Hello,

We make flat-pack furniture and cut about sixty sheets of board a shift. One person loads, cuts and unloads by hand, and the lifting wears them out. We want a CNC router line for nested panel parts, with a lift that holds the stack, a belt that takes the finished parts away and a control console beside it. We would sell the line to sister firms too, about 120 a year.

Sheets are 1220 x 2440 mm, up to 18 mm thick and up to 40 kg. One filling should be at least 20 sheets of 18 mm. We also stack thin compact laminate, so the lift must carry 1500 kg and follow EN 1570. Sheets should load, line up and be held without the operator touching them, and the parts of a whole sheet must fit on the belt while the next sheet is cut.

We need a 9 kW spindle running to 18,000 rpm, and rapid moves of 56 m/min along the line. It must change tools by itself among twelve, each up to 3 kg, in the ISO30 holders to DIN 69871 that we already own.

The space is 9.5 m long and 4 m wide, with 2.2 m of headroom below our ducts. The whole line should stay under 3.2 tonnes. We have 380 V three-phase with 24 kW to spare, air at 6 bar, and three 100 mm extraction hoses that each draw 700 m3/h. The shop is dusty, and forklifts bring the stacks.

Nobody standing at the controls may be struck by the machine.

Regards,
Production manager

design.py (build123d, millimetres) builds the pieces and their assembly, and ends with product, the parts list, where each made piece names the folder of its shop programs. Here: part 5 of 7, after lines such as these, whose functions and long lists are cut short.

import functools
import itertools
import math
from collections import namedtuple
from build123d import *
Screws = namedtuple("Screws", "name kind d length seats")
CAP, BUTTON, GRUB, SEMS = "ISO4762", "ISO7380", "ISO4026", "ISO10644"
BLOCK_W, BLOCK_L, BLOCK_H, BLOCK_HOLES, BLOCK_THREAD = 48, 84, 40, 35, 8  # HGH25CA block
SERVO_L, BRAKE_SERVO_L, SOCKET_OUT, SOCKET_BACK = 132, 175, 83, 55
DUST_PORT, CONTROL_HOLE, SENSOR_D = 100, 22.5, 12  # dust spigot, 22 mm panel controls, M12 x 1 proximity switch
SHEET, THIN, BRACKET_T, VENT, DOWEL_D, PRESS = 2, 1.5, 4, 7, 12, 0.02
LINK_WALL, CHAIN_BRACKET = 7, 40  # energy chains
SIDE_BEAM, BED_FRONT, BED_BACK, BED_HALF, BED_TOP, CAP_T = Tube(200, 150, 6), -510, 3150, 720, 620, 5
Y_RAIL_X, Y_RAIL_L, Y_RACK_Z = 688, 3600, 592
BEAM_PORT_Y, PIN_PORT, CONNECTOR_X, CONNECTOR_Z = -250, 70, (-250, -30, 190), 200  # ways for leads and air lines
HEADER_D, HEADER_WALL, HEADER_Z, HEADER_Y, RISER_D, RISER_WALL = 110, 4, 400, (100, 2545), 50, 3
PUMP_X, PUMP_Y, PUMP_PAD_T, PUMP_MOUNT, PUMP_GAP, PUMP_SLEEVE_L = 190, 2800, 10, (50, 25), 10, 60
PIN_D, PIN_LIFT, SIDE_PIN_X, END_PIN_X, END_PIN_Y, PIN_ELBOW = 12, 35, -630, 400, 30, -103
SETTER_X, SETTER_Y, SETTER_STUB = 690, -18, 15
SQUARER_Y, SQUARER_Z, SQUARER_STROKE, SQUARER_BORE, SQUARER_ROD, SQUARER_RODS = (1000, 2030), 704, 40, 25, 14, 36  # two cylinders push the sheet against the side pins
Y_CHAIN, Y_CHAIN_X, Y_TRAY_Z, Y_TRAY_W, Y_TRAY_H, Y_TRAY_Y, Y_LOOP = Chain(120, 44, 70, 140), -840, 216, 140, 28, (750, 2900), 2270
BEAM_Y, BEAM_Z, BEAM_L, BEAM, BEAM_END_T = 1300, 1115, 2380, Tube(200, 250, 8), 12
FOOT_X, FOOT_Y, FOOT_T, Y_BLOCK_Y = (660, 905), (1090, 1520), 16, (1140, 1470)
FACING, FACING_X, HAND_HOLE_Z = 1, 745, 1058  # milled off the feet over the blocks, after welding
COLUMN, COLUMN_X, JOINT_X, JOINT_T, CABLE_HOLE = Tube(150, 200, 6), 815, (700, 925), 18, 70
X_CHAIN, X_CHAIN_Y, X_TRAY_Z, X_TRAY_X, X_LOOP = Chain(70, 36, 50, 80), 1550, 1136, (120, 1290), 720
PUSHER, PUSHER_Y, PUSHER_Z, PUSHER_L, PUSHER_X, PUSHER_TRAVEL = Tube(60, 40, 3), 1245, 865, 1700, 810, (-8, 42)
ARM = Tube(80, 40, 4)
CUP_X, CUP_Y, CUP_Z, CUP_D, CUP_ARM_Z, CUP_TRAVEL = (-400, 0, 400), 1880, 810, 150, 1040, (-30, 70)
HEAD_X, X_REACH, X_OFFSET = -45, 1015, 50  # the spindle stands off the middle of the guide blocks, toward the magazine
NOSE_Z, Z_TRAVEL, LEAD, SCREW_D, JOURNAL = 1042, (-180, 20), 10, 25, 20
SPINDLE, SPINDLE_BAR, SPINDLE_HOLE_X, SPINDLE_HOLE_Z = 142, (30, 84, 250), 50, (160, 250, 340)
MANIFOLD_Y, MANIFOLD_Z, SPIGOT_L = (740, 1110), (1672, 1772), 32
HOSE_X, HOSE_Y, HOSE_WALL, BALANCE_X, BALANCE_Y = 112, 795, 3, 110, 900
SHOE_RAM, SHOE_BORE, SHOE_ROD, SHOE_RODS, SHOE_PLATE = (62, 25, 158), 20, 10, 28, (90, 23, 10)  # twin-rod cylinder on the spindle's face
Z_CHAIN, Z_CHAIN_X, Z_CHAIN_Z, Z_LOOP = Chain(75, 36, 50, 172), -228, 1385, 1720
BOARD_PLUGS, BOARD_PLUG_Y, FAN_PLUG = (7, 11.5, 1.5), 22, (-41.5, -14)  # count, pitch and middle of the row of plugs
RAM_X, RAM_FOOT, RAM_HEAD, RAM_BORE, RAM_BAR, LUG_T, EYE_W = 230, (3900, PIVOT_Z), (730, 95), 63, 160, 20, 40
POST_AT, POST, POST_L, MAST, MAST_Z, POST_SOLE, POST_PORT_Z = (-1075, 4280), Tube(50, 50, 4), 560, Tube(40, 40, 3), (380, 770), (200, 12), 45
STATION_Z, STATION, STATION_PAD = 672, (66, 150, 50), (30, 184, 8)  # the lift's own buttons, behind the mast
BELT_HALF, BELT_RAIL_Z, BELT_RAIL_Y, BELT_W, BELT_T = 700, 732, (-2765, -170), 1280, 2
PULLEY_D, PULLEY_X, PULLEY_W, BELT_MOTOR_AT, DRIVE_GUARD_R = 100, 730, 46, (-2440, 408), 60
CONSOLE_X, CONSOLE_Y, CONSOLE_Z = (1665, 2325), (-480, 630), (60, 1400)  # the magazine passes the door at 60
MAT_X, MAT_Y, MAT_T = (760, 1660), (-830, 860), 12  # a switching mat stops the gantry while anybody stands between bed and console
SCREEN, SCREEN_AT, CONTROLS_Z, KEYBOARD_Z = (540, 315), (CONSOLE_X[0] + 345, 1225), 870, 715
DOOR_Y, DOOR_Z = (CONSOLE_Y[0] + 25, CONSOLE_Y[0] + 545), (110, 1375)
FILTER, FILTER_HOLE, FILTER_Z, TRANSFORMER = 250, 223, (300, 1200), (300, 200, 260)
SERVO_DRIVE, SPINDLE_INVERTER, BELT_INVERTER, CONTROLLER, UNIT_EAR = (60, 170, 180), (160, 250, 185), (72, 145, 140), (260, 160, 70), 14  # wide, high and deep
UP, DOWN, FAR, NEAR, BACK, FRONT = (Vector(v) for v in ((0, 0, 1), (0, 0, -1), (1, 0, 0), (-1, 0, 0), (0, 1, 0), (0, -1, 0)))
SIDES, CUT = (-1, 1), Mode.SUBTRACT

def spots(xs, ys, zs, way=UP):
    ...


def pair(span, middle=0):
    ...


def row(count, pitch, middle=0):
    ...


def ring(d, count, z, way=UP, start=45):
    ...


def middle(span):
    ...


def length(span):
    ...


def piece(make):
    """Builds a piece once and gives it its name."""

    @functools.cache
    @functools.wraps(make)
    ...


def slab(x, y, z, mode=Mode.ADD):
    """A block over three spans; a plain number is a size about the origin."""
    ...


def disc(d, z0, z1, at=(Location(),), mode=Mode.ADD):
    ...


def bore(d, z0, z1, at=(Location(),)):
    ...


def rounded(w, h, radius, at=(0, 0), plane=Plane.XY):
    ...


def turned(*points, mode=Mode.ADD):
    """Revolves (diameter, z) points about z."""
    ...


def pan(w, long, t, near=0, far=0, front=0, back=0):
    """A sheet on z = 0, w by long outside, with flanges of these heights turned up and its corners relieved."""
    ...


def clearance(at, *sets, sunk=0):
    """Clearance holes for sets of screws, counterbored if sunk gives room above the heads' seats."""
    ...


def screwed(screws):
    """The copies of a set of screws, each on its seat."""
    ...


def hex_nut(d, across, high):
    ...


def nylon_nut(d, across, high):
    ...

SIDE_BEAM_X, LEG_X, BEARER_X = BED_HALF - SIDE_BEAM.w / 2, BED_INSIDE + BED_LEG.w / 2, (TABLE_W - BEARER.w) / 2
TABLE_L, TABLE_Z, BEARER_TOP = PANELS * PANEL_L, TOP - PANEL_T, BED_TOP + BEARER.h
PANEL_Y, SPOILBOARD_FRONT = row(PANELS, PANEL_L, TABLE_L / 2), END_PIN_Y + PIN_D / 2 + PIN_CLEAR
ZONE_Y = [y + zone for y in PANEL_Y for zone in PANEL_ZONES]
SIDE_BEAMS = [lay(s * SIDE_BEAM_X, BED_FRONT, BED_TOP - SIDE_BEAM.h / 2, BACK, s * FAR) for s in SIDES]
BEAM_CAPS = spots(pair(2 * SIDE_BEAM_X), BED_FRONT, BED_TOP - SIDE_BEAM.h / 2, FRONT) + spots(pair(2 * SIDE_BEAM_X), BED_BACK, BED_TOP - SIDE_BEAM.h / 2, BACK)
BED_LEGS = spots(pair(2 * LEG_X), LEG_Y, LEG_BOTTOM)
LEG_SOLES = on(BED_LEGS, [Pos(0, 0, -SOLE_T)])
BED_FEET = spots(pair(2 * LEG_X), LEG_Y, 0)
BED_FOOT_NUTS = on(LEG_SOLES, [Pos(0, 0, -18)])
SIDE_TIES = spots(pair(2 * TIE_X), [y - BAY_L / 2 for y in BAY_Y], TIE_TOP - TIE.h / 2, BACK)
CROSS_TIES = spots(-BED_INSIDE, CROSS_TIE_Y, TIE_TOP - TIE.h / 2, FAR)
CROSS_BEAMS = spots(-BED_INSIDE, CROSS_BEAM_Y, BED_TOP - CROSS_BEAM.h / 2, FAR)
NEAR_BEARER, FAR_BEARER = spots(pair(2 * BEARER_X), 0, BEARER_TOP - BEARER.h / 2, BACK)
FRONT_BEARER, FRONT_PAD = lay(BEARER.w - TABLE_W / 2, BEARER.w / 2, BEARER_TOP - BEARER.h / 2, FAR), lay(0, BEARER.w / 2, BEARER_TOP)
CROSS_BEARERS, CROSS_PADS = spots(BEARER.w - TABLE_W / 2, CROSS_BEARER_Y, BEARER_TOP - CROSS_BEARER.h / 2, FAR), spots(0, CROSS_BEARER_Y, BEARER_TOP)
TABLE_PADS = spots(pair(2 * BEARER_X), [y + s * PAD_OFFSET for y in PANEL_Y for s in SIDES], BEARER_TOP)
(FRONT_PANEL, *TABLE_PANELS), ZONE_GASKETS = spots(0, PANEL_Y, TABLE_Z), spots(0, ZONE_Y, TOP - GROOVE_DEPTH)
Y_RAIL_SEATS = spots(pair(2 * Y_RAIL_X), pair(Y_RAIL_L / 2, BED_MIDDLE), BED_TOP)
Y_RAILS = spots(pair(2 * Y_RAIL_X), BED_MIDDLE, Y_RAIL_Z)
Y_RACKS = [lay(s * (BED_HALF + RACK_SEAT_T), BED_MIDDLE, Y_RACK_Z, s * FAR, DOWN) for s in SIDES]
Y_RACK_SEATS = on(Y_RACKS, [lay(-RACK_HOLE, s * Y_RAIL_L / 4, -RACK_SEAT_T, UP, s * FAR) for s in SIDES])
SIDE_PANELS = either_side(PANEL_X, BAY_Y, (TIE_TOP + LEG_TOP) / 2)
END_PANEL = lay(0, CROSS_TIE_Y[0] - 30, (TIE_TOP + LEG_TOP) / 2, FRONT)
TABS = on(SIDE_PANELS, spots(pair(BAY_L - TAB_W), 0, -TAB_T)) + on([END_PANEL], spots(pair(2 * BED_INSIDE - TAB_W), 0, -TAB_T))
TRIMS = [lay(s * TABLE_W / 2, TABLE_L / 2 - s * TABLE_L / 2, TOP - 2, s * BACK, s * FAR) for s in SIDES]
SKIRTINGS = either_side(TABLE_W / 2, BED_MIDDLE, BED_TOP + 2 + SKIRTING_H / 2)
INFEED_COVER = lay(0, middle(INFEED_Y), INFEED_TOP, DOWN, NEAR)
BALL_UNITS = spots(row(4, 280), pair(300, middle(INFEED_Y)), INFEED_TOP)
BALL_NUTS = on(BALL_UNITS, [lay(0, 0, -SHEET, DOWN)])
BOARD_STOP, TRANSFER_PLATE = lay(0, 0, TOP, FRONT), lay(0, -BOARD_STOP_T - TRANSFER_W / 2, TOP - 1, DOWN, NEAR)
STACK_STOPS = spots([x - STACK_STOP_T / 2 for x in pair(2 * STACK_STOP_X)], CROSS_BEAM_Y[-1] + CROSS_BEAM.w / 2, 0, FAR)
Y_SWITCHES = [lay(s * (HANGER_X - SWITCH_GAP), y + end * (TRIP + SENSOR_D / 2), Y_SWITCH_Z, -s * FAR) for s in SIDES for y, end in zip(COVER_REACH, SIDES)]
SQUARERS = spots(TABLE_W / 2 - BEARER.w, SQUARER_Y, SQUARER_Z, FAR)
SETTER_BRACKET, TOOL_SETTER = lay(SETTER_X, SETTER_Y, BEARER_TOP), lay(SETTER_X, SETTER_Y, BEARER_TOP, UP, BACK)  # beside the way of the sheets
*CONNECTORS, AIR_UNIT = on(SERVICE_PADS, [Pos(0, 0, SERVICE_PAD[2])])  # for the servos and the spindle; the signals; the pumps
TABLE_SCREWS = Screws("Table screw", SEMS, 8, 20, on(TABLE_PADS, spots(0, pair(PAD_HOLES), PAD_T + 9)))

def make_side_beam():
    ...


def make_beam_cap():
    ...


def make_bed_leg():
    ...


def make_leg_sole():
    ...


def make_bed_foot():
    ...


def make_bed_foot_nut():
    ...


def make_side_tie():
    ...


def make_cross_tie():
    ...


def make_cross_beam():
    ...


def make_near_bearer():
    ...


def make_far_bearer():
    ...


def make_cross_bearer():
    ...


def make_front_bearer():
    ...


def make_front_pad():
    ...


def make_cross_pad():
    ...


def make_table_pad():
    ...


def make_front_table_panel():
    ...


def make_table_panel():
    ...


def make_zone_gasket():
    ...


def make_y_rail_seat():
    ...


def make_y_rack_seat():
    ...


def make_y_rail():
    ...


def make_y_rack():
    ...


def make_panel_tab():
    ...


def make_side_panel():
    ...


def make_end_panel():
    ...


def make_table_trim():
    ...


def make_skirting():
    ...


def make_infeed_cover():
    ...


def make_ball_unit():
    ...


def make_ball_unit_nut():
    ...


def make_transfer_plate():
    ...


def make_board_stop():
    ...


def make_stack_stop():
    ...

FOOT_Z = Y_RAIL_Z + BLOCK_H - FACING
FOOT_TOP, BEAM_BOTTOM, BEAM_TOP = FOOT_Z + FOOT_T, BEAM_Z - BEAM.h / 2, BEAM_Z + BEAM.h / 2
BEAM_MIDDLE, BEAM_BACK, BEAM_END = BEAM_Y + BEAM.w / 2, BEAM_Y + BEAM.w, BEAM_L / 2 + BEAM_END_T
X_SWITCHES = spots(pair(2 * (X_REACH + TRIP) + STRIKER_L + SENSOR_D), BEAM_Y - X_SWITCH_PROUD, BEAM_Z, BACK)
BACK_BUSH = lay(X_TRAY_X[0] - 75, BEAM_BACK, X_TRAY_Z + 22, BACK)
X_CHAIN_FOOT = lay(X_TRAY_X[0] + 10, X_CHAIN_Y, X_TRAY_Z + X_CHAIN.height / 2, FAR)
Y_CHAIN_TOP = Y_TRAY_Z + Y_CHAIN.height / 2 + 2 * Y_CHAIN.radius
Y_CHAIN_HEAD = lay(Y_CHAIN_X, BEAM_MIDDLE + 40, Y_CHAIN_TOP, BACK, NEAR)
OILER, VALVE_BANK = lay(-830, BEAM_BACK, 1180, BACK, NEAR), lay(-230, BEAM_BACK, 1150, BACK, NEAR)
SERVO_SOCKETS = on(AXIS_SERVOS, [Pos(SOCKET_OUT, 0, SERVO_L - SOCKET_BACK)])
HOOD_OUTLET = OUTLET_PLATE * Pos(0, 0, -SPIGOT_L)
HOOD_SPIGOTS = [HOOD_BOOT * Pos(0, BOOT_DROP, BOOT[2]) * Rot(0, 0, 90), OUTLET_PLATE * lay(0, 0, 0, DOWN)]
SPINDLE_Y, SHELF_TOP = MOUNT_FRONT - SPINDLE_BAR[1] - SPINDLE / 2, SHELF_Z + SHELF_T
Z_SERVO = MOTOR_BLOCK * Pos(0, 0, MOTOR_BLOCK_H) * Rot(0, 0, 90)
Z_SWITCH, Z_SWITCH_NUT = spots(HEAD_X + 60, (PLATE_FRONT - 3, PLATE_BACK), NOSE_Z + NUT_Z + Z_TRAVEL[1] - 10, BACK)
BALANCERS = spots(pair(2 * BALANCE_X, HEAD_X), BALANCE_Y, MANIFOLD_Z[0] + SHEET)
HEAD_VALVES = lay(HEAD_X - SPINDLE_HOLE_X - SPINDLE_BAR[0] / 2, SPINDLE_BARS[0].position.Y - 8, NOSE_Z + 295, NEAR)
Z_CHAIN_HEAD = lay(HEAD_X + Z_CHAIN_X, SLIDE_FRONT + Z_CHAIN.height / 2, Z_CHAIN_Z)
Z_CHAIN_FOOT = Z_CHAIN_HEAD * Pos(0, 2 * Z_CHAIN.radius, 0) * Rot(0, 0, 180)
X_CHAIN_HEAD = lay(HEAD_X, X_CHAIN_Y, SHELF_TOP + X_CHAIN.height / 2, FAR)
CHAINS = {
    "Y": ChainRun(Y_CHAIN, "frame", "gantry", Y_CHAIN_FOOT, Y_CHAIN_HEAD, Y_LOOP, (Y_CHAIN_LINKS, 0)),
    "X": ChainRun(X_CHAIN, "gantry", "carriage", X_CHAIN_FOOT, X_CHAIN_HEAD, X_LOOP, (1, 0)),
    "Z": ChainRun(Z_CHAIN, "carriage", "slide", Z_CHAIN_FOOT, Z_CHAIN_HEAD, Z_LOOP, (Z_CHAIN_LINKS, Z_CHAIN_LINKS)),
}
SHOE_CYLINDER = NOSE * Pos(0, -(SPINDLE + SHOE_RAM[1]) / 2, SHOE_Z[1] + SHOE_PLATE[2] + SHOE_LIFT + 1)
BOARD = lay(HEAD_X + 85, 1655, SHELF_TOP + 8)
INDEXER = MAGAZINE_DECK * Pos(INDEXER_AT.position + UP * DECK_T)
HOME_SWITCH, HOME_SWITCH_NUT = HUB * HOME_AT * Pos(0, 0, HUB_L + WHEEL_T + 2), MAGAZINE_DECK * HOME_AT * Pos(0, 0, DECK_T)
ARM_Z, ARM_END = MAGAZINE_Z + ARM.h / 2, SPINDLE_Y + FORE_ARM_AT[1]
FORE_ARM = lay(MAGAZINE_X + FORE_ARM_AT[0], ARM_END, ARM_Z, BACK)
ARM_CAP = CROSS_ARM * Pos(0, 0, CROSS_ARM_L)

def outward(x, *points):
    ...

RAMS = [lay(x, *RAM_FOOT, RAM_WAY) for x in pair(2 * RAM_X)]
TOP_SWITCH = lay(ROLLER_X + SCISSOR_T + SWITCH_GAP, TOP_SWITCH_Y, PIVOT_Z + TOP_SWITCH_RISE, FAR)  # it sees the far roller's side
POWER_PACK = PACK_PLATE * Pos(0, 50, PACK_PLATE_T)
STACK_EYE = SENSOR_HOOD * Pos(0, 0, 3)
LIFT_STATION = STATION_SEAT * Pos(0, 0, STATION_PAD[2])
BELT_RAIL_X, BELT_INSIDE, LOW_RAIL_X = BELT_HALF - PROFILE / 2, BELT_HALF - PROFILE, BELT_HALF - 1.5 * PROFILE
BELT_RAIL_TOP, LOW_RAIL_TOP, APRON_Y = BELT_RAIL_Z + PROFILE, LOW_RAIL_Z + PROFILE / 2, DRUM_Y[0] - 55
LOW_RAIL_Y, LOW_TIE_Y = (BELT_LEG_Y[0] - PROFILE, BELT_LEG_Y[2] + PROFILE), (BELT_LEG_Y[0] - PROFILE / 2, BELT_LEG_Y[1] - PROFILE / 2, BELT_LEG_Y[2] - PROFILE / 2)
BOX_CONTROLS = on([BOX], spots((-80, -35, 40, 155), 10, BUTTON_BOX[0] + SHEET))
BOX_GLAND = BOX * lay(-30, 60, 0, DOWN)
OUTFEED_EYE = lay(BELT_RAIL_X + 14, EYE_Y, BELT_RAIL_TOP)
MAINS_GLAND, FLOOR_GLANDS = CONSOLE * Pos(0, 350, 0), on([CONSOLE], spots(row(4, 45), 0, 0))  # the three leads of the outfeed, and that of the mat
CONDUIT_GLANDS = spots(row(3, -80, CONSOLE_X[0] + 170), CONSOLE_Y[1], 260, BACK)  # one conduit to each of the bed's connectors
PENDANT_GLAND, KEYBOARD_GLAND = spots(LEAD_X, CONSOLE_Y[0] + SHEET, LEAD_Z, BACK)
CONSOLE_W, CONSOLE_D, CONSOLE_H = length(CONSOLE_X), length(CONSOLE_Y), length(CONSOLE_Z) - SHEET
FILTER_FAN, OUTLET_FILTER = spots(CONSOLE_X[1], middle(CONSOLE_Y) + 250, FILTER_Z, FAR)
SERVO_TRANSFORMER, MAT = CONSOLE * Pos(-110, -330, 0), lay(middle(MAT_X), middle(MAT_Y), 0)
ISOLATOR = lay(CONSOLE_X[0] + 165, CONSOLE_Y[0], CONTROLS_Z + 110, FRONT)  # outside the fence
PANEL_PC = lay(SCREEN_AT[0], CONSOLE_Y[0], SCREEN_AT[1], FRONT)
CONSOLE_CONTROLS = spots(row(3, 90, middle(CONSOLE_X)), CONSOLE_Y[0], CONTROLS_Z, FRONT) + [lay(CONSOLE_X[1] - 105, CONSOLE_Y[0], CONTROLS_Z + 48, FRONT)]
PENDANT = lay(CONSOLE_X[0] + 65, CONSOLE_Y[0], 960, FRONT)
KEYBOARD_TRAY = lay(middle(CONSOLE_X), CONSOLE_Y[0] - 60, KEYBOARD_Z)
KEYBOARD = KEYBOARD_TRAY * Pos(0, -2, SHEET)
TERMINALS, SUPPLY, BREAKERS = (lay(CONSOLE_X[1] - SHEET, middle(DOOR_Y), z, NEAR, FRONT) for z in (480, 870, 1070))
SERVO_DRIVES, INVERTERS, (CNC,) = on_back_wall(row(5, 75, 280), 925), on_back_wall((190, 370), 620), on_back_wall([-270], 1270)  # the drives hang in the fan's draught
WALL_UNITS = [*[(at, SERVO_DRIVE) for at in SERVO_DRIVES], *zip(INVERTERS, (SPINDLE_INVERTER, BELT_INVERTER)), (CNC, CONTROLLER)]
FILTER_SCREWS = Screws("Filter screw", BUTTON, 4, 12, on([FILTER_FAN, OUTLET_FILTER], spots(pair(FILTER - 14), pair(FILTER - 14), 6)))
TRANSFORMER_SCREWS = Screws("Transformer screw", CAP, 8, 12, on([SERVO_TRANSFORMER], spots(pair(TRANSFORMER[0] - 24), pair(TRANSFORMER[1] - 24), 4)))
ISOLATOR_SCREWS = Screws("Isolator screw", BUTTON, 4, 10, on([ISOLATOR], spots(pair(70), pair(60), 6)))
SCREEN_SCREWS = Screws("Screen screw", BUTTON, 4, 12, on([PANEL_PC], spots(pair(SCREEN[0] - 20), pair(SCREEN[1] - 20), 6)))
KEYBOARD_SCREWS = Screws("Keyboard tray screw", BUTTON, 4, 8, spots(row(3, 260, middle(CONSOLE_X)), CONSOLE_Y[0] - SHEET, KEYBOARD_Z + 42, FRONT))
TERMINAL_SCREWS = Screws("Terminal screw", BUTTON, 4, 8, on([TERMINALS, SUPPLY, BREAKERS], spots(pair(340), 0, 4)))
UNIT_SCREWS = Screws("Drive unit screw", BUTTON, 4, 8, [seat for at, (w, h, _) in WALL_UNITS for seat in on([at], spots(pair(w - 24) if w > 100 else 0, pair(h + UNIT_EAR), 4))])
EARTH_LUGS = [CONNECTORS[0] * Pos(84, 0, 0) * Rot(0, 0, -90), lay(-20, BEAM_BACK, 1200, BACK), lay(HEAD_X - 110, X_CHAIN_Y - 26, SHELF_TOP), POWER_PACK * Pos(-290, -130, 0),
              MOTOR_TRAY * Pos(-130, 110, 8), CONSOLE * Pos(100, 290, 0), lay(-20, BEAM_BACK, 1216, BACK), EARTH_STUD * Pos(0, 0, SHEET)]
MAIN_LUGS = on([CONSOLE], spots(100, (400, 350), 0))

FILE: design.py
@piece
def make_door_cam():
    with BuildPart() as part:
        extrude(rounded(42, 18, 6, (12, 0)), BRACKET_T)
        slab(8.1, 8.1, (0, BRACKET_T), CUT)
    return part.part


def filter_grille(fan):
    inside = FILTER_HOLE - 2
    with BuildPart() as part:
        extrude(rounded(FILTER, FILTER, 6), 6)
        slab(inside, inside, (-30, 0))
        with Locations(*spots(0, row(12, 17), 5)):
            Box(inside - 20, 9, 6, mode=CUT)  # louvres, with the filter mat behind them
        if fan:
            disc(180, -110, -30)
        clearance(FILTER_FAN, FILTER_SCREWS)
    return part.part


@piece
def make_filter_fan():
    return filter_grille(True)


@piece
def make_outlet_filter():
    return filter_grille(False)


@piece
def make_transformer():
    wide, deep, high = TRANSFORMER
    with BuildPart() as part:
        slab(wide, deep, (0, 4))
        slab(wide - 50, 90, (0, high))  # core
        for x in row(3, 86):
            extrude(rounded(80, deep - 40, 25, (x, 0), Plane.XY.offset(55)), high - 110)
        clearance(SERVO_TRANSFORMER, TRANSFORMER_SCREWS)
    return part.part


@piece
def make_safety_mat():
    with BuildPart() as part:
        extrude(rounded(length(MAT_X), length(MAT_Y), 40), MAT_T, taper=60)
    return part.part


@piece
def make_isolator():
    with BuildPart() as part:
        extrude(rounded(88, 80, 8), 6)
        disc(62, 0, 20)
        slab(14, 60, (0, 40))
        disc(22, -40, 0)
        clearance(ISOLATOR, ISOLATOR_SCREWS)
    return part.part


@piece
def make_display():
    with BuildPart() as part:
        extrude(rounded(*SCREEN, 6), 6)
        slab(SCREEN[0] - 50, SCREEN[1] - 50, (-50, 0))
        slab(SCREEN[0] - 44, SCREEN[1] - 44, (4.5, 6), CUT)
        clearance(PANEL_PC, SCREEN_SCREWS)
    return part.part


def panel_control(*head):
    with BuildPart() as part:
        turned((0, -40), (18, -40), (18, -16), (22, -16), (22, 0), *head)
    return part.part


@piece
def make_stop_button():
    return panel_control((30, 0), (30, 10), (22, 12), (22, 20), (42, 20), (42, 28), (30, 34), (0, 35))


@piece
def make_push_button():
    return panel_control((32, 0), (30, 10), (24, 10), (23, 13), (0, 13))


@piece
def make_selector():
    return panel_control((32, 0), (30, 10), (18, 10), (16, 26), (0, 26))


@piece
def make_buzzer():
    return panel_control((70, 0), (70, 12), (58, 22), (0, 22))


@piece
def make_control_nut():
    return hex_nut(22, 28, 6)


@piece
def make_pendant():
    with BuildPart() as part:
        extrude(rounded(72, 160, 22, plane=Plane.XY.offset(6)), 34)
        disc(58, 6, 58, spots(0, -36, 0))
        disc(20, 6, 52, spots(pair(34), 40, 0))
    return part.part


@piece
def make_pot_magnet():
    with BuildPart() as part:
        disc(48, 0, 6)
    return part.part


@piece
def make_keyboard_tray():
    with BuildPart() as part:
        pan(CONSOLE_W - 20, 120, SHEET, 26, 26, 20, 55)
        clearance(KEYBOARD_TRAY, KEYBOARD_SCREWS)
    return part.part


@piece
def make_keyboard():
    with BuildPart() as part:
        slab(560, 104, (0, 22))
        with Locations((0, 0, 24)):
            with GridLocations(36, 24, 15, 4):
                Box(31, 19, 4)
    return part.part


@piece
def make_terminal_rail():
    with BuildPart() as part:
        slab(360, 35, (0, 4))
        slab(310, 50, (4, 48))
        clearance(TERMINALS, TERMINAL_SCREWS)
    return part.part


@piece
def make_breaker_rail():
    with BuildPart() as part:
        slab(360, 35, (0, 4))
        slab(306, 82, (4, 50))
        slab(306, 45, (4, 74))
        clearance(BREAKERS, TERMINAL_SCREWS)
    return part.part


@piece
def make_supply_rail():
    with BuildPart() as part:
        slab(360, 35, (0, 4))
        slab((-153, 40), 82, (4, 90))  # contactors and relays
        slab((45, 110), 124, (4, 118))  # power supply
        clearance(SUPPLY, TERMINAL_SCREWS)
    return part.part


def wall_unit(at, size):
    """A case on a back plate with screw ears, with cooling slots and a recess for its terminals."""
    wide, high, deep = size
    with BuildPart() as part:
        slab(wide, high + 2 * UNIT_EAR, (0, 4))
        slab(wide, high, (0, deep))
        slab(wide - 12, (-high / 2, 30 - high / 2), (deep - 20, deep), CUT)
        with Locations(*spots(row(wide // 20, 16), high / 2, deep / 2)):
            Box(6, 6, deep / 2, mode=CUT)
        clearance(at, UNIT_SCREWS)
    return part.part


@piece
def make_servo_drive():
    return wall_unit(SERVO_DRIVES[0], SERVO_DRIVE)

@piece
def make_spindle_inverter():
    return wall_unit(INVERTERS[0], SPINDLE_INVERTER)


@piece
def make_belt_inverter():
    return wall_unit(INVERTERS[1], BELT_INVERTER)


@piece
def make_controller():
    return wall_unit(CNC, CONTROLLER)


@piece
def make_earth_lug():
    with BuildPart() as part:
        disc(12, 0, 1)
        slab((0, 12), 5, (0, 1))
        disc(6, 9, 22, spots(0, 0, 3.2, FAR))
        bore(6.4, 0, 1)
    return part.part


@piece
def make_main_earth_lug():
    with BuildPart() as part:
        disc(16, 0, 2)
        slab((0, 16), 8, (0, 2))
        disc(9, 12, 30, spots(0, 0, 4.7, FAR))
        bore(8.4, 0, 2)
    return part.part


@piece
def make_earth_stud():
    with BuildPart() as part:
        disc(6, 0, 12)
    return part.part


@piece
def make_earth_nut():
    return nylon_nut(6, 10, 7)


# ---------------------------------------------------------------- Cables and hoses
BEND, LEAD_D, HEAD_LEAD_D, AIR_D, CONDUIT_D, FEEDER_D, MAIN_EARTH_D = 3.2, 5, 3.5, 6, 45, 42, 8  # the least radius, in diameters; sensor leads, air line, corrugated conduits, 16 mm2 wire
RUBBER, BLACK_LINKS, AIR, SIGNAL, EARTH, OIL = "black rubber", "#26262a plastic", "#d9632a plastic", "#55585e plastic", "#8fae2e plastic", "#d8cfa8 plastic"
TRUNK = {"Y near": 11, "Y far": 11, "X": 11, "Z": 11, "spindle": 12, "indexer": 8, "gantry signals": 8, "head signals": 8, "air": 10, "earth": LEAD_D}
BUNDLE = [*itertools.product(row(3, 13), repeat=2), (0, 24)]
FEEDERS = [[TRUNK[name] for name in ("Y near", "Y far", "X", "Z", "spindle")], [TRUNK["indexer"], 14, 14, MAIN_EARTH_D], [14, 11]]  # the cables in each conduit from the console
PLUG_Y, PLUG_TOP, PLUG_BOTTOM = CONNECTORS[0].position.Y + 75, CONNECTOR_Z + 30, CONNECTOR_Z - 30
DUCT_Z, FLOOR_Z = 295, 14  # over the cross ties, and along the floor


def route(body, d, *corners):
    """Points and headings along a line of corners, each of them rounded."""
    points = [Vector(*corner) for corner in corners]
    ways = [(b - a).normalized() for a, b in zip(points, points[1:])]
    through = [(points[0], ways[0])]
    for corner, before, after in zip(points[1:], ways, ways[1:]):
        reach = BEND * d * math.tan(math.radians(before.get_angle(after)) / 2)
        through += [(corner - before * reach, before), (corner + after * reach, after)]
    return [[body, tuple(point), tuple(way)] for point, way in [*through, (points[-1], ways[-1])]]


def curve(body, *through, shift=(0, 0, 0)):
    return [[body, tuple(Vector(point) + shift), tuple(Vector(way).normalized())] for point, way in through]


def cable(d, finish, *stretches):
    return {"d": d, "finish": finish, "through": sum(stretches, [])}


def lead(body, d, finish, *corners):
    return cable(d, finish, route(body, d, *corners))


def earth_lug(k, beyond=0):
    """The mouth of an earth lug's barrel, or a point beyond it."""
    return (EARTH_LUGS[k] * Pos(22 + beyond, 0, 3.2)).position


def chain_lengths(run):
    """Along an energy chain from its fixed end: where its bend begins, where that ends, and where the chain ends."""
    lower, upper = (run.loop - at.position.dot(Plane(at).z_dir) for at in (run.foot, run.head))
    return lower, lower + math.pi * run.chain.radius, lower + math.pi * run.chain.radius + upper


def in_chain(run, along, aside, inward=0, way=UP):
    """A point of an energy chain's cross-section, so far along it, and a heading there."""
    radius, (begins, ends, _) = run.chain.radius, chain_lengths(run)
    turn = math.degrees((min(max(along, begins), ends) - begins) / radius)
    at = run.foot * Pos(0, radius, min(along, begins)) * Rot(-turn, 0, 0) * Pos(aside, inward - radius, max(along - ends, 0))
    return curve(run.fixed if along < begins else run.moving, (at.position, (at * Pos(way)).position - at.position))


def chain_run(axis, aside, inward=0, short=(0, 0)):
    """Through an energy chain, off its middle, stopping so far short of its two ends."""
    run = CHAINS[axis]
    begins, ends, long = chain_lengths(run)
    return sum((in_chain(run, along, aside, inward) for along in (short[0], begins - 10, *row(5, (ends - begins) / 4, middle((begins, ends))), long - short[1])), [])


def rolling_links(axis):
    """The links of an energy chain that roll: two flat side bands, and on each link an inner and an outer cross bar."""
    run = CHAINS[axis]
    w, h, pitch, _ = run.chain
    short = [CHAIN_BRACKET + links * pitch for links in run.still]
    span = short[0], chain_lengths(run)[2] - short[1]
    sides, bar = pair(w - LINK_WALL), row(4, pitch / 11)
    bands = [chain_run(axis, aside, inward, short) for aside in sides for inward in row(7, (h - LINK_WALL) / 6)]

    def cross_bar(link, inward):
        passes = [in_chain(run, link + at, aside * (-1) ** k, inward, FAR * (-1) ** k) for k, at in enumerate(bar) for aside in pair(w - 2 * LINK_WALL)]
        return sum(passes, in_chain(run, link - pitch / 4, sides[0], inward)) + in_chain(run, link + pitch / 4, sides[0], inward)

    bars = [sum((cross_bar(link, inward) for link in row(int(length(span) / pitch), pitch, middle(span))), []) for inward in pair(h - LINK_WALL)]
    return [cable(LINK_WALL, BLACK_LINKS, stretch) for stretch in bands + bars]


def conduit(k, shift=(0, 0, 0)):
    plug, box = (CONNECTOR_X[k] - 30, PLUG_Y, CONNECTOR_Z), (Y_CHAIN_X + (k - 0.5) * 62, Y_TRAY_Y[0], Y_TRAY_Z + 40)
    sag = [((-590, -10, 35), (-3, 1, -0.3)), ((-790, 160, 24), (-1, 2, 0)), ((-848, 420, 24), (-0.1, 1, 0))] if k == 0 else [((-260, -30, 150), (-3, 1, -0.8)), ((-590, 70, 35), (-2, 1, -0.3)), ((-770, 230, 75), (-1, 2, 0.9)), ((-809, 500, 195), (0, 2, 1))]
    return curve("frame", (plug, BACK), *sag, (box, BACK), shift=shift)


def trunk(name):
    """From the base connector through a conduit and the Y chain; then its place in the bundle that climbs the near column."""
    k = list(TRUNK).index(name)
    lane, (u, v) = row(len(TRUNK), 10.5)[k], BUNDLE[k]
    return conduit(k > 4, (row(5, 5)[k % 5], 0, 6 * (-1) ** k)) + chain_run("Y", -lane), Y_CHAIN_X + lane, u, v


def along_beam(name, *beyond):
    """Up the near column and along the inside of the beam; beyond gives the corners from there, for the cable's place in the bundle."""
    stretch, x, u, v = trunk(name)
    y = BEAM_MIDDLE + v
    corners = (x, Y_CHAIN_HEAD.position.Y - 1, Y_CHAIN_TOP), (x, y - 15, Y_CHAIN_TOP), (u - COLUMN_X, y, FOOT_Z - 40), (u - COLUMN_X, y, BEAM_Z - u)
    return stretch + route("gantry", TRUNK[name], *corners, (beyond[0][0], y, BEAM_Z - u), *beyond[1:])


def to_carriage(name, lane, *beyond):
    """Out of the back of the beam, through the X chain and on over the shelf."""
    x, y, z = BACK_BUSH.position.X - lane, X_CHAIN_Y + lane, X_CHAIN_FOOT.position.Z
    beam = along_beam(name, (x,), (x, BEAM_BACK - 40, z), (x, y, z), (X_TRAY_X[0], y, z))
    return beam + chain_run("X", lane) + route("carriage", TRUNK[name], (HEAD_X - 1, y, X_CHAIN_HEAD.position.Z), *beyond)


def to_slide(d, lane, *beyond):
    """Through the Z chain and on down beside the spindle."""
    x, y = Z_CHAIN_HEAD.position.X + lane, Z_CHAIN_HEAD.position.Y
    return chain_run("Z", -lane) + route("slide", d, (x, y, Z_CHAIN_Z - 1), *beyond)


def machine_cables():
    head_z, chain_x, (near, far, x_servo) = X_CHAIN_HEAD.position.Z, Z_CHAIN_FOOT.position.X, (at.position for at in SERVO_SOCKETS)
    z_servo = (Z_SERVO * Pos(SOCKET_OUT, 0, BRAKE_SERVO_L - SOCKET_BACK)).position
    up_z_chain = lambda lane, y: [(chain_x + lane, y, head_z - 10), (chain_x + lane, Z_CHAIN_FOOT.position.Y, head_z + 10), (chain_x + lane, Z_CHAIN_FOOT.position.Y, Z_CHAIN_Z - 1)]
    slide_y, valves, board, indexer = Z_CHAIN_HEAD.position.Y, HEAD_VALVES.position, BOARD.position + UP * 9, INDEXER.position + UP * 18
    beside_arm = ARM_CAP.position.X + 14
    bank, stretch, lane_x = VALVE_BANK.position, *trunk("Y near")[:2]
    bank_top = bank.Z + 55
    under_lid = lambda socket: [socket + p for p in ((0, 125, -32), (0, 68, -7), (0, 17, -7))]
    runs = [
        *rolling_links("Y"), *rolling_links("X"), *rolling_links("Z"),
        *[cable(CONDUIT_D, BLACK_LINKS, conduit(k)) for k in (0, 1)],
        cable(DUST_PORT + 2 * HOSE_WALL, "#c9c9d2 plastic", curve("pusher", (HOOD_SPIGOTS[0].position + BACK * SPIGOT_L, BACK)), curve("gantry", (HOOD_OUTLET.position + (-65, -85, -135), (2, 2.6, 1.2)), (HOOD_OUTLET.position, UP))),
        cable(11, RUBBER, stretch, route("gantry", 11, (lane_x, Y_CHAIN_HEAD.position.Y - 1, Y_CHAIN_TOP), (lane_x, 1395, Y_CHAIN_TOP), (near.X, 1370, near.Z - 45), *under_lid(near))),
        cable(11, RUBBER, along_beam("Y far", (COLUMN_X,), (COLUMN_X, BEAM_MIDDLE, far.Z - 32), (far.X, BEAM_MIDDLE, far.Z - 32), *under_lid(far))),
        cable(11, RUBBER, to_carriage("X", -22, (-125, X_CHAIN_Y - 22, head_z), (-125, X_CHAIN_Y, x_servo.Z), (HEAD_X, X_CHAIN_Y, x_servo.Z), x_servo)),
        cable(11, RUBBER, to_carriage("Z", -11, (-140, X_CHAIN_Y - 11, head_z), (-140, X_CHAIN_Y - 11, z_servo.Z), (HEAD_X, 1400, z_servo.Z), z_servo)),
        cable(12, RUBBER, to_carriage("spindle", 22, *up_z_chain(-15, X_CHAIN_Y + 22)), to_slide(12, -15, (chain_x - 15, slide_y, 1290), (chain_x - 15, SPINDLE_Y, 1290), (HEAD_X - SPINDLE / 2, SPINDLE_Y, 1290))),
        cable(8, RUBBER, along_beam("indexer", (1000,), (BEAM_L / 2 - 50, BEAM_MIDDLE + 30, BEAM_Z - 6), (BEAM_END + 45, BEAM_MIDDLE + 30, BEAM_Z - 6), (BEAM_END + 60, BEAM_MIDDLE - 5, indexer.Z),
                                    *[(x, y, indexer.Z) for x, y in ((beside_arm, BEAM_MIDDLE - 5), (beside_arm, ARM_END + 60), (indexer.X, ARM_END + 10))], indexer + BACK * 52)),
        cable(8, SIGNAL, to_carriage("head signals", 0, (-90, X_CHAIN_Y, head_z), (-90, X_CHAIN_Y, 1400), (board.X, X_CHAIN_Y + 42, 1400), (board.X, X_CHAIN_Y + 42, board.Z), board + FRONT * 26)),
        *[cable(d, finish, along_beam(name, (x,), (x, BEAM_BACK - 40, z), (x, BEAM_BACK + 30, z), (-60, BEAM_BACK + 30, z + 20), (bank.X + 73, BEAM_BACK + 30, z + 20)))
          for name, d, finish, x, z in (("gantry signals", 8, SIGNAL, 35, 1175), ("air", 10, AIR, 35, 1140))],
    ]
    # From the valve terminal on the beam: limit switches, oiler, and air for the cups, the pusher and the head
    inside = lambda k: [(bank.X + 60 - 8 * k, BEAM_BACK + 30, bank_top), (bank.X + 60 - 8 * k, BEAM_BACK + 30, bank_top + 25), (52 + 6 * k, BEAM_BACK + 30, bank_top + 25), (52 + 6 * k, BEAM_BACK + 30, 1175), (52 + 6 * k, BEAM_MIDDLE + 40, 1175)]
    past_diaphragm = lambda s, dz: (s * 900, BEAM_MIDDLE + 40, BEAM_Z + dz)
    tail = lambda switch: (switch * Pos(0, 0, 55)).position
    for k, s, end in zip((0, 1), SIDES, map(tail, X_SWITCHES)):
        runs.append(lead("gantry", LEAD_D, SIGNAL, *inside(k), past_diaphragm(s, 8), (end.X, BEAM_MIDDLE + 40, end.Z), end))
    home = tail(HOME_SWITCH) + (4, 0, -4)  # the lead leaves sideways, under the guard's sweep
    arm_x, arm_top = FORE_ARM.position.X - 10, ARM_Z + ARM.h / 2 + LEAD_D
    runs.append(lead("gantry", LEAD_D, SIGNAL, *inside(2), past_diaphragm(1, 2), (BEAM_END + 55, BEAM_MIDDLE + 42, BEAM_Z + 2), (BEAM_END + 70, BEAM_Y + 60, arm_top), (arm_x, BEAM_Y + 60, arm_top), (arm_x, ARM_END - 10, arm_top), (arm_x, home.Y, home.Z), home))
    runs.append(lead("gantry", LEAD_D, SIGNAL, (bank.X - 73, BEAM_BACK + 30, 1190), (OILER.position.X + 75, BEAM_BACK + 30, 1190)))
    for k, x in enumerate(CUP_X):
        port = bank.X + row(6, 25)[k]
        runs.append(lead("gantry", AIR_D, AIR, (port, BEAM_BACK + 55, 1115), (port, 1620 + 20 * k, 1115), (x, 1620 + 20 * k, 1085), (x, CUP_Y - 24, 1085)))
        runs.append(lead("gantry", AIR_D, AIR, (port, BEAM_BACK + 55, 1135), (port, 1630 + 20 * k, 1135), (x, 1630 + 20 * k, 1135), (x, CUP_Y - 55, 1262), (x, CUP_Y - 27, 1262)))
        runs.append(cable(AIR_D, AIR, route("gantry", AIR_D, (port, BEAM_BACK + 40, bank.Z - 55), (port, BEAM_BACK + 40, 1010 - 8 * k), (x, 1620, 1010 - 8 * k), (x, 1620, 940)), curve(f"cup {k + 1}", ((x, CUP_Y - 17, CUP_Z + 42), BACK))))
    for s, (y, z, cap) in itertools.product(SIDES, ((BEAM_BACK + 30, FOOT_TOP + 127, 30), (BEAM_BACK + 45, FOOT_TOP + 15, 28))):
        port, x = bank.X + 50 + 12.5 * s, s * (COLUMN_X - COLUMN.w / 2 - 7)
        runs.append(lead("gantry", AIR_D, AIR, (port, y, bank.Z - 55), (port, y, 985), (x, y - 20, 985), (x, y - 20, z), (x, PUSHER_Y, z), (s * (PUSHER_X - cap), PUSHER_Y, z)))
    for s in SIDES:  # the pusher's reed switches
        port, x, z = bank.X + 20 + 6 * s, s * (COLUMN_X - COLUMN.w / 2 - 7), FOOT_TOP + 100
        runs.append(lead("gantry", 4, SIGNAL, (port, BEAM_BACK + 15, bank.Z - 30), (port, BEAM_BACK + 15, 995), (x, BEAM_BACK + 15, 995), (x, BEAM_BACK + 15, z), (x, PUSHER_Y, z), (s * (PUSHER_X - 27), PUSHER_Y, z)))
    # Oil for the gantry's four blocks; those of X and Z and the ball nut are greased at their nipples
    for s, corners in zip(SIDES, ([], [(OILER.position.X + 40, BEAM_BACK + 3, 1003), (FACING_X + 15, BEAM_BACK + 3, 1003)])):
        x, z, outlet = s * (Y_RAIL_X + 12), FOOT_Z - 7, OILER.position + (35 + 5 * s, 40, -65)
        runs.append(lead("gantry", 4, OIL, outlet, outlet + DOWN * 40, *corners, *[(s * (FACING_X + 15), BEAM_BACK + 45, high) for high in (720, z)], (x, BEAM_BACK + 45, z), (x, Y_BLOCK_Y[1] + BLOCK_L / 2, z)))
        runs.append(lead("gantry", 4, OIL, (x, Y_BLOCK_Y[1] - BLOCK_L / 2, z), (x, Y_BLOCK_Y[0] + BLOCK_L / 2, z)))
    # The head valves serve the drawbar, the nose's air seal and the shoe: lines for release, piston return and seal,
    runs += [lead("slide", AIR_D, AIR, valves + (-30, y, 12), valves + (-30, y, 48 + y / 2), (valves.X - 30, SPINDLE_Y + 15 - y / 2, valves.Z + 48 + y / 2), (HEAD_X - SPINDLE / 2, SPINDLE_Y + 15 - y / 2, valves.Z + 48 + y / 2)) for y in row(3, 20)]
    for y, z in zip(pair(12, 20), (SHOE_RAM[2] - 25, 42)):  # and both ends of the shoe's cylinder
        port, x = SHOE_CYLINDER.position + (-SHOE_RAM[0] / 2, 0, z), valves.X - 15
        runs.append(lead("slide", AIR_D, AIR, valves + (-15, -y, 12), (x, valves.Y - y, valves.Z + 40), (x, port.Y + 45, valves.Z + 40), (x, port.Y, port.Z), port))
    x_foot = X_CHAIN_FOOT.position.Z
    runs += [
        cable(8, AIR, route("gantry", 8, (bank.X + 62, BEAM_BACK + 55, x_foot), (bank.X + 62, X_CHAIN_Y + 45, x_foot), (20, X_CHAIN_Y + 45, x_foot), (90, X_CHAIN_Y + 11, x_foot), (X_TRAY_X[0], X_CHAIN_Y + 11, x_foot)), chain_run("X", 11),
              route("carriage", 8, (HEAD_X - 1, X_CHAIN_Y + 11, head_z), *up_z_chain(0, X_CHAIN_Y + 11)), to_slide(8, 0, (chain_x, slide_y, 1180), (chain_x, valves.Y, 1180), valves + (-30, 0, -177), valves + (-30, 0, -80))),
        cable(LEAD_D, EARTH, along_beam("earth", (28,), (28, BEAM_BACK - 40, 1140), (28, BEAM_BACK + 45, 1140), earth_lug(1, 43) + BACK * 42, earth_lug(1, 23), earth_lug(1))),
        cable(LEAD_D, EARTH, route("gantry", LEAD_D, earth_lug(6), earth_lug(6, 23), (70, X_CHAIN_Y - 26, x_foot), (X_TRAY_X[0], X_CHAIN_Y - 26, x_foot)), chain_run("X", -26),
              route("carriage", LEAD_D, (HEAD_X - 1, X_CHAIN_Y - 26, head_z), (HEAD_X - 35, X_CHAIN_Y - 26, head_z), earth_lug(2, 20), earth_lug(2))),
        # Air for the two balance cylinders, down their wells to the rod ends: 6 bar under their pistons carries 450 of the slide's 530 N
        cable(10, RUBBER, route("carriage", 10, (HEAD_X - 1, X_CHAIN_Y + 11, head_z), (-200, X_CHAIN_Y + 11, head_z), (-200, X_CHAIN_Y + 11, 1450), (-205, 1200, 1640), (-205, 1140, 1750)),
              curve("carriage", ((-205, 1020, 1825), FRONT), *[(BALANCERS[0].position + (0, 23, z), DOWN) for z in (105, 24)])),
        lead("carriage", 10, RUBBER, BALANCERS[0].position + (-15, 62, 152), *[BALANCERS[1].position + p for p in ((-50, 62, 152), (0, 23, 152), (0, 23, 24))]),
    ]
    # One plugged lead from the junction board to each of: Z home switch, the spindle's three sensors, the three head valves, the spindle's fan
    over_cover = lambda x, rise: [board + p for p in ((x, BOARD_PLUG_Y, 0), (x, BOARD_PLUG_Y, 12), (x, 54, 12), (x, 54, rise))]
    home_plug, *plugs = row(*BOARD_PLUGS)
    runs.append(lead("carriage", HEAD_LEAD_D, SIGNAL, *over_cover(home_plug, 86), board + (30, -55, 86), (board.X + 30, 1305, Z_SWITCH.position.Z), (Z_SWITCH.position.X, 1305, Z_SWITCH.position.Z), tail(Z_SWITCH)))
    starts = [[*over_cover(x, 40 + 4 * k), board + (x, -49, 40 + 4 * k)] for k, x in enumerate(plugs)]
    starts.append([board + (*FAN_PLUG, 0), board + (*FAN_PLUG, 12), board + (FAN_PLUG[0], -56, 12), board + (FAN_PLUG[0], -56, 36)])
    on_spindle = lambda y, z: [(SPINDLE_Y + y, 1305), (SPINDLE_Y + y, NOSE_Z + z), (HEAD_X - 62, SPINDLE_Y + y, NOSE_Z + z)]
    on_valve = lambda y: [(valves.Y + y, 1345), valves + (-80, y, -12), valves + (-80, y, -40)]
    ends = [*[on_spindle(y, 420) for y in row(3, 12)], *map(on_valve, row(3, 20)), on_spindle(0, 480)]
    for lane, start, end in zip([*row(len(plugs), 3.6, 15), -24], starts, ends):
        onward = [(chain_x + lane, *p) if len(tuple(p)) == 2 else p for p in [(slide_y, end[0][1]), *end]]
        carried = route("carriage", HEAD_LEAD_D, *start, (-190, X_CHAIN_Y + 35, start[-1].Z), (-190, X_CHAIN_Y + 35, head_z - 5), *up_z_chain(lane, X_CHAIN_Y + 30))
        runs.append(cable(HEAD_LEAD_D, SIGNAL, carried, to_slide(HEAD_LEAD_D, lane, *onward)))
    return runs


def bed_cables():
    def from_plug(k, d, finish, *corners, plug=1):
        """Out of the top of a base connector and along the inside of the bed."""
        x, y = CONNECTOR_X[plug] - 50 + 14 * (k // 2), PLUG_Y - 20 - 25 * (k % 2)
        return lead("frame", d, finish, (x, y, PLUG_TOP), (x, y, corners[0][2]), *corners)

    def from_air_unit(k, *corners):
        x, y, z = AIR_UNIT.position + (20 + 7 * (k % 3), 55, 8 * (k // 3))
        return lead("frame", AIR_D, AIR, (x, y, z), (x, y + 40 + 8 * k, z), (x, y + 40 + 8 * k, 60), *[(400 - 8 * k, y + 40 + 8 * k, height) for height in (60, DUCT_Z + 20)], *corners)

    runs, pack, beam_z = [], POWER_PACK.position, BED_TOP - SIDE_BEAM.h / 2
    station, top_switch, elbow = (LIFT_STATION * Pos(0, STATION[1] / 2, STATION[2] / 2)).position, (TOP_SWITCH * Pos(0, 0, 55)).position, BEARER_TOP + PIN_ELBOW
    for k, switch in enumerate(Y_SWITCHES):
        x, y, z = (switch * Pos(0, 0, 55)).position
        s, aside = math.copysign(1, x), 6 * (2 * (k % 2) - 1)
        runs.append(from_plug(k, LEAD_D, SIGNAL, (s * 420, BEAM_PORT_Y + aside, DUCT_Z), (s * 420, BEAM_PORT_Y + aside, beam_z), (s * SIDE_BEAM_X, BEAM_PORT_Y + aside, beam_z), (s * SIDE_BEAM_X, y, beam_z), (s * SIDE_BEAM_X, y, z), (x, y, z)))
    runs += [from_plug(4 + k, LEAD_D, SIGNAL, (85 + 7 * k, 0, DUCT_Z), (85 + 7 * k, y, DUCT_Z), (85 + 7 * k, y, HEADER_Z + 88)) for k, y in enumerate(ZONE_Y)]
    runs += [
        from_plug(10, LEAD_D, SIGNAL, (450, SETTER_Y, DUCT_Z), (450, SETTER_Y, 705), (SETTER_X, SETTER_Y, 705), TOOL_SETTER.position + DOWN * SETTER_STUB),
        lead("frame", LEAD_D, EARTH, earth_lug(0), earth_lug(0, 40), earth_lug(0, 40) + (-36, 12, 0), (earth_lug(0).X - 36, earth_lug(0).Y + 12, PLUG_TOP)),
        lead("frame", LEAD_D, EARTH, earth_lug(3), earth_lug(3, 40), (earth_lug(3, 40).X, earth_lug(3).Y, pack.Z + 255), (pack.X - 180, earth_lug(3).Y, pack.Z + 255), pack + (-180, -50, 255)),
        from_plug(10, 14, RUBBER, (260, 0, DUCT_Z), (260, 2440, DUCT_Z), (260, 2440, 600), (260, 2620, 600), (260, 2680, 645), (260, PUMP_Y - 60, 645), plug=2),
        from_plug(1, 11, RUBBER, (-350, 0, DUCT_Z), (-350, 2950, DUCT_Z), (-350, 2950, 42), (-350, pack.Y - 200, 42), (-300, pack.Y - 200, pack.Z + 235), pack + (-150, -50, 235), plug=2),
        from_plug(13, LEAD_D, SIGNAL, (-380, 0, DUCT_Z), (-380, 2950, DUCT_Z), (-380, 2950, 4), (-700, 3300, 4), (-880, POST_AT[1], 4), (-950, POST_AT[1], POST_PORT_Z), (*POST_AT, POST_PORT_Z), (*POST_AT, STACK_EYE.position.Z)),
        from_plug(12, 8, SIGNAL, (-395, 0, DUCT_Z), (-395, 2950, DUCT_Z), (-395, 2950, 5), (-720, 3290, 5), (-900, 4180, 5), (-900, station.Y + 110, 5), (station.X, station.Y + 110, 5), (station.X, station.Y, 120), station),
        from_plug(11, LEAD_D, SIGNAL, (400, 0, DUCT_Z), (480, 2450, DUCT_Z), (480, 2950, DUCT_Z), (480, 2950, 4), (720, 3330, 4), (720, top_switch.Y, 4), (720, top_switch.Y, top_switch.Z), top_switch),
        *[from_air_unit(k, (-450 + 8 * k, 300, DUCT_Z + 20), (-450 + 8 * k, y + PIN_PORT, DUCT_Z + 20), (-450 + 8 * k, y + PIN_PORT, 660), (SIDE_PIN_X, y + PIN_PORT, 660), (SIDE_PIN_X, y + 25, elbow), (SIDE_PIN_X, y + 7, elbow)) for k, y in enumerate(PANEL_Y)],
        *[from_air_unit(k, (x, END_PIN_Y, DUCT_Z + 20), (x, END_PIN_Y, elbow - 6)) for k, x in enumerate(pair(2 * END_PIN_X), 3)],
        *[from_air_unit(k, (400 + 8 * k, y + 60, DUCT_Z + 20), (400 + 8 * k, y, 640), (x, y, 640), (x, y, SQUARER_Z - 18))
          for k, (y, x) in enumerate(((y + dy, SQUARERS[0].position.X - back) for y in SQUARER_Y for dy, back in ((-10, 94), (10, 28))), 5)],
        *[lead("frame", d, finish, AIR_UNIT.position + (dx, -55, 0), AIR_UNIT.position + (dx, -100, 0), AIR_UNIT.position + (dx, -100, -110), *[(CONNECTOR_X[1] - 65 + dx, y, z) for y, z in ((-60, 60), (PLUG_Y - 30, 60), (PLUG_Y - 30, PLUG_BOTTOM))])
          for d, finish, dx in ((10, AIR, 20), (LEAD_D, SIGNAL, 40))],
    ]
    for s, ram in zip(SIDES, RAMS):
        port = (ram * Pos(-s * (RAM_BORE + 13) / 2, 0, 100)).position
        runs.append(cable(14, RUBBER, route("frame", 14, pack + (10 + s * 20, -75, 110), pack + (10 + s * 20, -140, 110), (s * 90, pack.Y - 260, 42), (s * 90, port.Y + 250, 42)), curve("ram barrels", (port, s * FAR))))
    return runs

def console_cables():
    rail = TERMINALS.position + NEAR * 26
    terminal = lambda k, z: rail + (0, row(14, 21)[0] + 21 * k, z)

    def inward(k, d, finish, *corners):
        """From a control on the console's front to the top of the terminals."""
        return lead("frame", d, finish, *corners, terminal(k, 130), terminal(k, 25))

    def outward(k, d, finish, gland, *corners):
        """From the terminals through a gland in the floor of the console."""
        return lead("frame", d, finish, terminal(k, -25), terminal(k, -190), gland.position + UP * 125, (gland.position.X, gland.position.Y, FLOOR_Z + 2), *corners)

    def to_outfeed(k, d, finish, *corners):
        x, y = LOW_RAIL_X - 30 - 12 * k, MAT_Y[0] - 40 - 12 * k
        return outward(k + 1, d, finish, FLOOR_GLANDS[k + 1], (MAT_X[1] + 110 + 12 * k, y, FLOOR_Z), (x, y, FLOOR_Z), (x, y, LOW_RAIL_TOP + 20), *corners)

    def feeder(k):
        """A conduit from the console's back, behind the mat and under the bed to its connector, and the cables in it."""
        (x, y, z), across, plug, floor = CONDUIT_GLANDS[k].position, MAT_Y[1] + 160 - 55 * k, CONNECTOR_X[k] + 25, FEEDER_D / 2 + 1
        run = route("frame", FEEDER_D, (x, y + 30, z), (x, across, z), (x - 520, across, floor), (plug, across, floor), (plug, PLUG_Y - 35, floor), (plug, PLUG_Y - 35, PLUG_BOTTOM))
        runs = [cable(FEEDER_D, BLACK_LINKS, run)]
        for n, (d, lane) in enumerate(zip(FEEDERS[k], ring(20, len(FEEDERS[k]), 0))):
            shift, top = Vector(lane.position.X, 0, lane.position.Y), terminal(4 + 3 * k + n / 2, -25)
            inside = route("frame", d, top, (top.X, top.Y, z + shift.Z), Vector(x, y - 480, z) + shift, Vector(x, y, z) + shift)
            runs.append(cable(d, RUBBER, inside, curve("frame", *[step[1:] for step in run], shift=shift)))
        return runs

    pendant, keyboard, mains, box = (at.position for at in (PENDANT_GLAND, KEYBOARD_GLAND, MAINS_GLAND, BOX_GLAND))
    eye, isolator = OUTFEED_EYE.position + (9, 0, 20), ISOLATOR.position + BACK * 40
    supply, breakers = (at.position.Z - rail.Z for at in (SUPPLY, BREAKERS))
    main_lug = lambda k, beyond=0: (MAIN_LUGS[k] * Pos(30 + beyond, 0, 4.7)).position
    transformer, fan = SERVO_TRANSFORMER.position + UP * TRANSFORMER[2], FILTER_FAN.position + NEAR * 80
    units = []  # for each drive a feed from the contactors, its output to the terminals, and the bus from the unit before it
    for k, (at, (_, high, deep)) in enumerate(WALL_UNITS[:-1]):
        for aside, drop, place, heights in ((-12, 45, 12 - k / 2, (supply - 100, supply - 41)), (12, 57, 4 + k / 2, (90, 25))):
            start, (corner, end) = at.position + (30 - deep, aside, -high / 2), [terminal(place, z) for z in heights]
            lane = [(at.position.X - 225 - 9 * k, y, start.Z - drop) for y in (start.Y, terminal(13, 0).Y + 120)]
            units.append(lead("frame", 8, RUBBER, start, start + DOWN * drop, *lane, corner + NEAR * 100, corner, end))
    ports = [at.position + (-deep, 0, high / 4) for at, (_, high, deep) in [WALL_UNITS[-1], *WALL_UNITS[:5], *WALL_UNITS[6:4:-1]]]
    for a, b in zip(ports, ports[1:]):
        x = min(a.X, b.X) - 30
        units.append(lead("frame", LEAD_D, SIGNAL, a + BACK * 10, (x, a.Y + 10, a.Z), (x, b.Y - 10, b.Z), b + FRONT * 10))
    side = CNC.position + (-35, -CONTROLLER[0] / 2, 0)
    return [
        *units,
        lead("frame", 12, SIGNAL, side, side + FRONT * 50, (side.X, side.Y - 50, rail.Z + 130), terminal(0, 75), terminal(0, 25)),  # the controller's supply, inputs and outputs
        lead("frame", 22, RUBBER, (mains.X, mains.Y, 0), (mains.X, mains.Y, isolator.Z - 100), isolator + DOWN * 8),
        lead("frame", 18, RUBBER, isolator + UP * 8, *[(isolator.X, terminal(13, 0).Y, z) for z in (isolator.Z + 8, terminal(13, breakers + 150).Z)], terminal(13, breakers + 150), terminal(13, breakers + 41)),
        *[lead("frame", 18, RUBBER, terminal(13, high), terminal(13, low)) for high, low in ((breakers - 41, supply + 41), (supply - 41, 25))],
        lead("frame", MAIN_EARTH_D, EARTH, isolator + NEAR * 8, *[(x, main_lug(0).Y + 18, isolator.Z) for x in (CONSOLE_X[0] + 95, main_lug(0, 50).X)], main_lug(0, 50), main_lug(0)),
        lead("frame", MAIN_EARTH_D, EARTH, terminal(0, -25), terminal(0, -330), main_lug(1, 60) + FRONT * 200, main_lug(1, 60), main_lug(1)),
        cable(LEAD_D, EARTH, route("door", LEAD_D, earth_lug(7), earth_lug(7, 20), earth_lug(7, 90) + FAR * 40),
              route("frame", LEAD_D, (CONSOLE_X[0] + 40, DOOR_Y[0] + 80, 180), (CONSOLE_X[0] + 40, DOOR_Y[0] + 80, 100), (CONSOLE_X[0] + 40, earth_lug(5).Y - 90, 100), earth_lug(5, 30) + FRONT * 90, earth_lug(5, 30), earth_lug(5))),
        *[lead("frame", 12, RUBBER, terminal(k, 25), terminal(k, 90), transformer + (x, 0, 220), transformer + (x, 0, 0)) for k, x in ((1, -60), (2, 60))],
        lead("frame", 6, RUBBER, terminal(12, -25), terminal(12, fan.Z - rail.Z), fan + FRONT * 220, fan + FRONT * 90),
        outward(0.5, 5, SIGNAL, FLOOR_GLANDS[0], (MAT_X[1] + 60, FLOOR_GLANDS[0].position.Y, 5), (MAT_X[1] - 8, FLOOR_GLANDS[0].position.Y, 5)),
        lead("frame", LEAD_D, EARTH, earth_lug(4), earth_lug(4, 48), (earth_lug(4, 48).X, earth_lug(4).Y, BELT_MOTOR_AT[1]), (earth_lug(4, 48).X, BELT_MOTOR_AT[0] + 78, BELT_MOTOR_AT[1])),
        *[run for k in range(len(FEEDERS)) for run in feeder(k)],
        to_outfeed(0, 10, RUBBER, (LOW_RAIL_X - 30, -2000, LOW_RAIL_TOP + 20), (420, -2200, BELT_MOTOR_AT[1]), (420, BELT_MOTOR_AT[0] + 78, BELT_MOTOR_AT[1])),
        to_outfeed(1, 8, SIGNAL, (LOW_RAIL_X - 42, LOW_TIE_Y[1], LOW_RAIL_TOP + 20), (box.X + 60, LOW_TIE_Y[1], LOW_RAIL_TOP + 20), box + FAR * 60, box + NEAR * 70, (BOX_CONTROLS[2] * Pos(0, 0, -40)).position),
        to_outfeed(2, 6, SIGNAL, (LOW_RAIL_X - 54, -2200, LOW_RAIL_TOP + 20), (BELT_HALF + 24, -2200, LOW_RAIL_TOP + 40), (BELT_HALF + 24, -2200, eye.Z), (BELT_HALF + 24, eye.Y, eye.Z), eye),
        *[lead("frame", 4, SIGNAL, *[(at * Pos(0, 0, z)).position for at, z in ((a, -40), (a, -70), (b, -70), (b, -40))]) for a, b in zip(BOX_CONTROLS, BOX_CONTROLS[1:])],
        *[inward(k, 4, SIGNAL, at.position + BACK * 40, at.position + BACK * 90, at.position + (0, 90, -190)) for k, at in enumerate(CONSOLE_CONTROLS, 4)],
        inward(8, 7, SIGNAL, PANEL_PC.position + BACK * 50, PANEL_PC.position + BACK * 130),
        inward(9, 4, SIGNAL, KEYBOARD.position + (280, 0, 12), *[KEYBOARD.position + (x, 0, z) for x, z in ((298, 12), (298, 45), (335, 45), (335, -60))], keyboard + FRONT * 35, keyboard + BACK * 60),
        cable(12, RUBBER, curve("frame", (PENDANT.position + (0, -22, -80), DOWN), ((CONSOLE_X[0] - 5, pendant.Y - 27, KEYBOARD_Z + 30), DOWN), ((CONSOLE_X[0] + 260, pendant.Y - 27, KEYBOARD_Z - 255), FAR), (pendant + (-50, -67, -71), (2, 0, 3))),
              route("frame", 12, pendant + FRONT * 12, pendant + BACK * 100, terminal(10, 180), terminal(10, 25))),
    ]


# ---------------------------------------------------------------- Assembly
SCREW_SETS = [screws for screws in list(globals().values()) if isinstance(screws, Screws)]
CAP_SIZES, BUTTON_SIZES = ((5, 12), (6, 16), (6, 20), (6, 25), (8, 20), (8, 25), (8, 30), (8, 90)), ((4, 6), (4, 8), (4, 10), (4, 12), (5, 8), (5, 10), (5, 12))  # each is one stock line for the whole machine
COMMON_SCREWS = {(kind, d, long): f"{word} screw M{d}x{long}" for word, kind, sizes in (("Cap", CAP, CAP_SIZES), ("Button", BUTTON, BUTTON_SIZES)) for d, long in sizes}


def listed_as(screws):
    return COMMON_SCREWS.get((screws.kind, screws.d, screws.length), screws.name)


def common_screws(*size):
    name = COMMON_SCREWS[size]
    return screwed(Screws(name, *size, [seat for screws in SCREW_SETS if listed_as(screws) == name for seat in screws.seats]))


if __name__ == "__main__":
    assembly = Compound(children=[
        # Bed
        *[at * make_side_beam() for at in SIDE_BEAMS],  # Side beam
        *[at * make_beam_cap() for at in BEAM_CAPS],  # Beam cap
        *[at * make_bed_leg() for at in BED_LEGS],  # Bed leg
        *[at * make_leg_sole() for at in LEG_SOLES],  # Leg sole
        *[at * make_bed_foot() for at in BED_FEET],  # Bed foot
        *[at * make_bed_foot_nut() for at in BED_FOOT_NUTS],  # Bed foot nut
        *[at * make_side_tie() for at in SIDE_TIES],  # Side tie
        *[at * make_cross_tie() for at in CROSS_TIES],  # Cross tie
        *[at * make_cross_beam() for at in CROSS_BEAMS],  # Cross beam
        NEAR_BEARER * make_near_bearer(),  # Near bearer-1
        FAR_BEARER * make_far_bearer(),  # Far bearer-1
        FRONT_BEARER * make_front_bearer(),  # Front bearer-1
        FRONT_PAD * make_front_pad(),  # Front pad-1
        *[at * make_cross_pad() for at in CROSS_PADS],  # Cross pad
        *[at * make_cross_bearer() for at in CROSS_BEARERS],  # Cross bearer
        *[at * make_table_pad() for at in TABLE_PADS],  # Table pad
        *[at * make_table_panel() for at in TABLE_PANELS],  # Table panel
        FRONT_PANEL * make_front_table_panel(),  # Front table panel-1
        *screwed(TABLE_SCREWS),  # Table screw
        *[at * make_zone_gasket() for at in ZONE_GASKETS],  # Zone gasket
        *[at * make_y_rail_seat() for at in Y_RAIL_SEATS],  # Y rail seat
        *[at * make_y_rail() for at in Y_RAILS],  # Y rail
        *[at * make_y_rack_seat() for at in Y_RACK_SEATS],  # Y rack seat
        *[at * make_y_rack() for at in Y_RACKS],  # Y rack
        *[at * make_panel_tab() for at in TABS],  # Panel tab
        *[at * make_side_panel() for at in SIDE_PANELS],  # Side panel
        END_PANEL * make_end_panel(),  # End panel-1
        *[at * make_table_trim() for at in TRIMS],  # Table trim
        *[at * make_skirting() for at in SKIRTINGS],  # Skirting
        INFEED_COVER * make_infeed_cover(),  # Infeed cover-1
        *[at * make_ball_unit() for at in BALL_UNITS],  # Ball unit
        *[at * make_ball_unit_nut() for at in BALL_NUTS],  # Ball unit nut
        TRANSFER_PLATE * make_transfer_plate(),  # Transfer plate-1
        BOARD_STOP * make_board_stop(),  # Board stop-1
        *[at * make_stack_stop() for at in STACK_STOPS],  # Stack stop
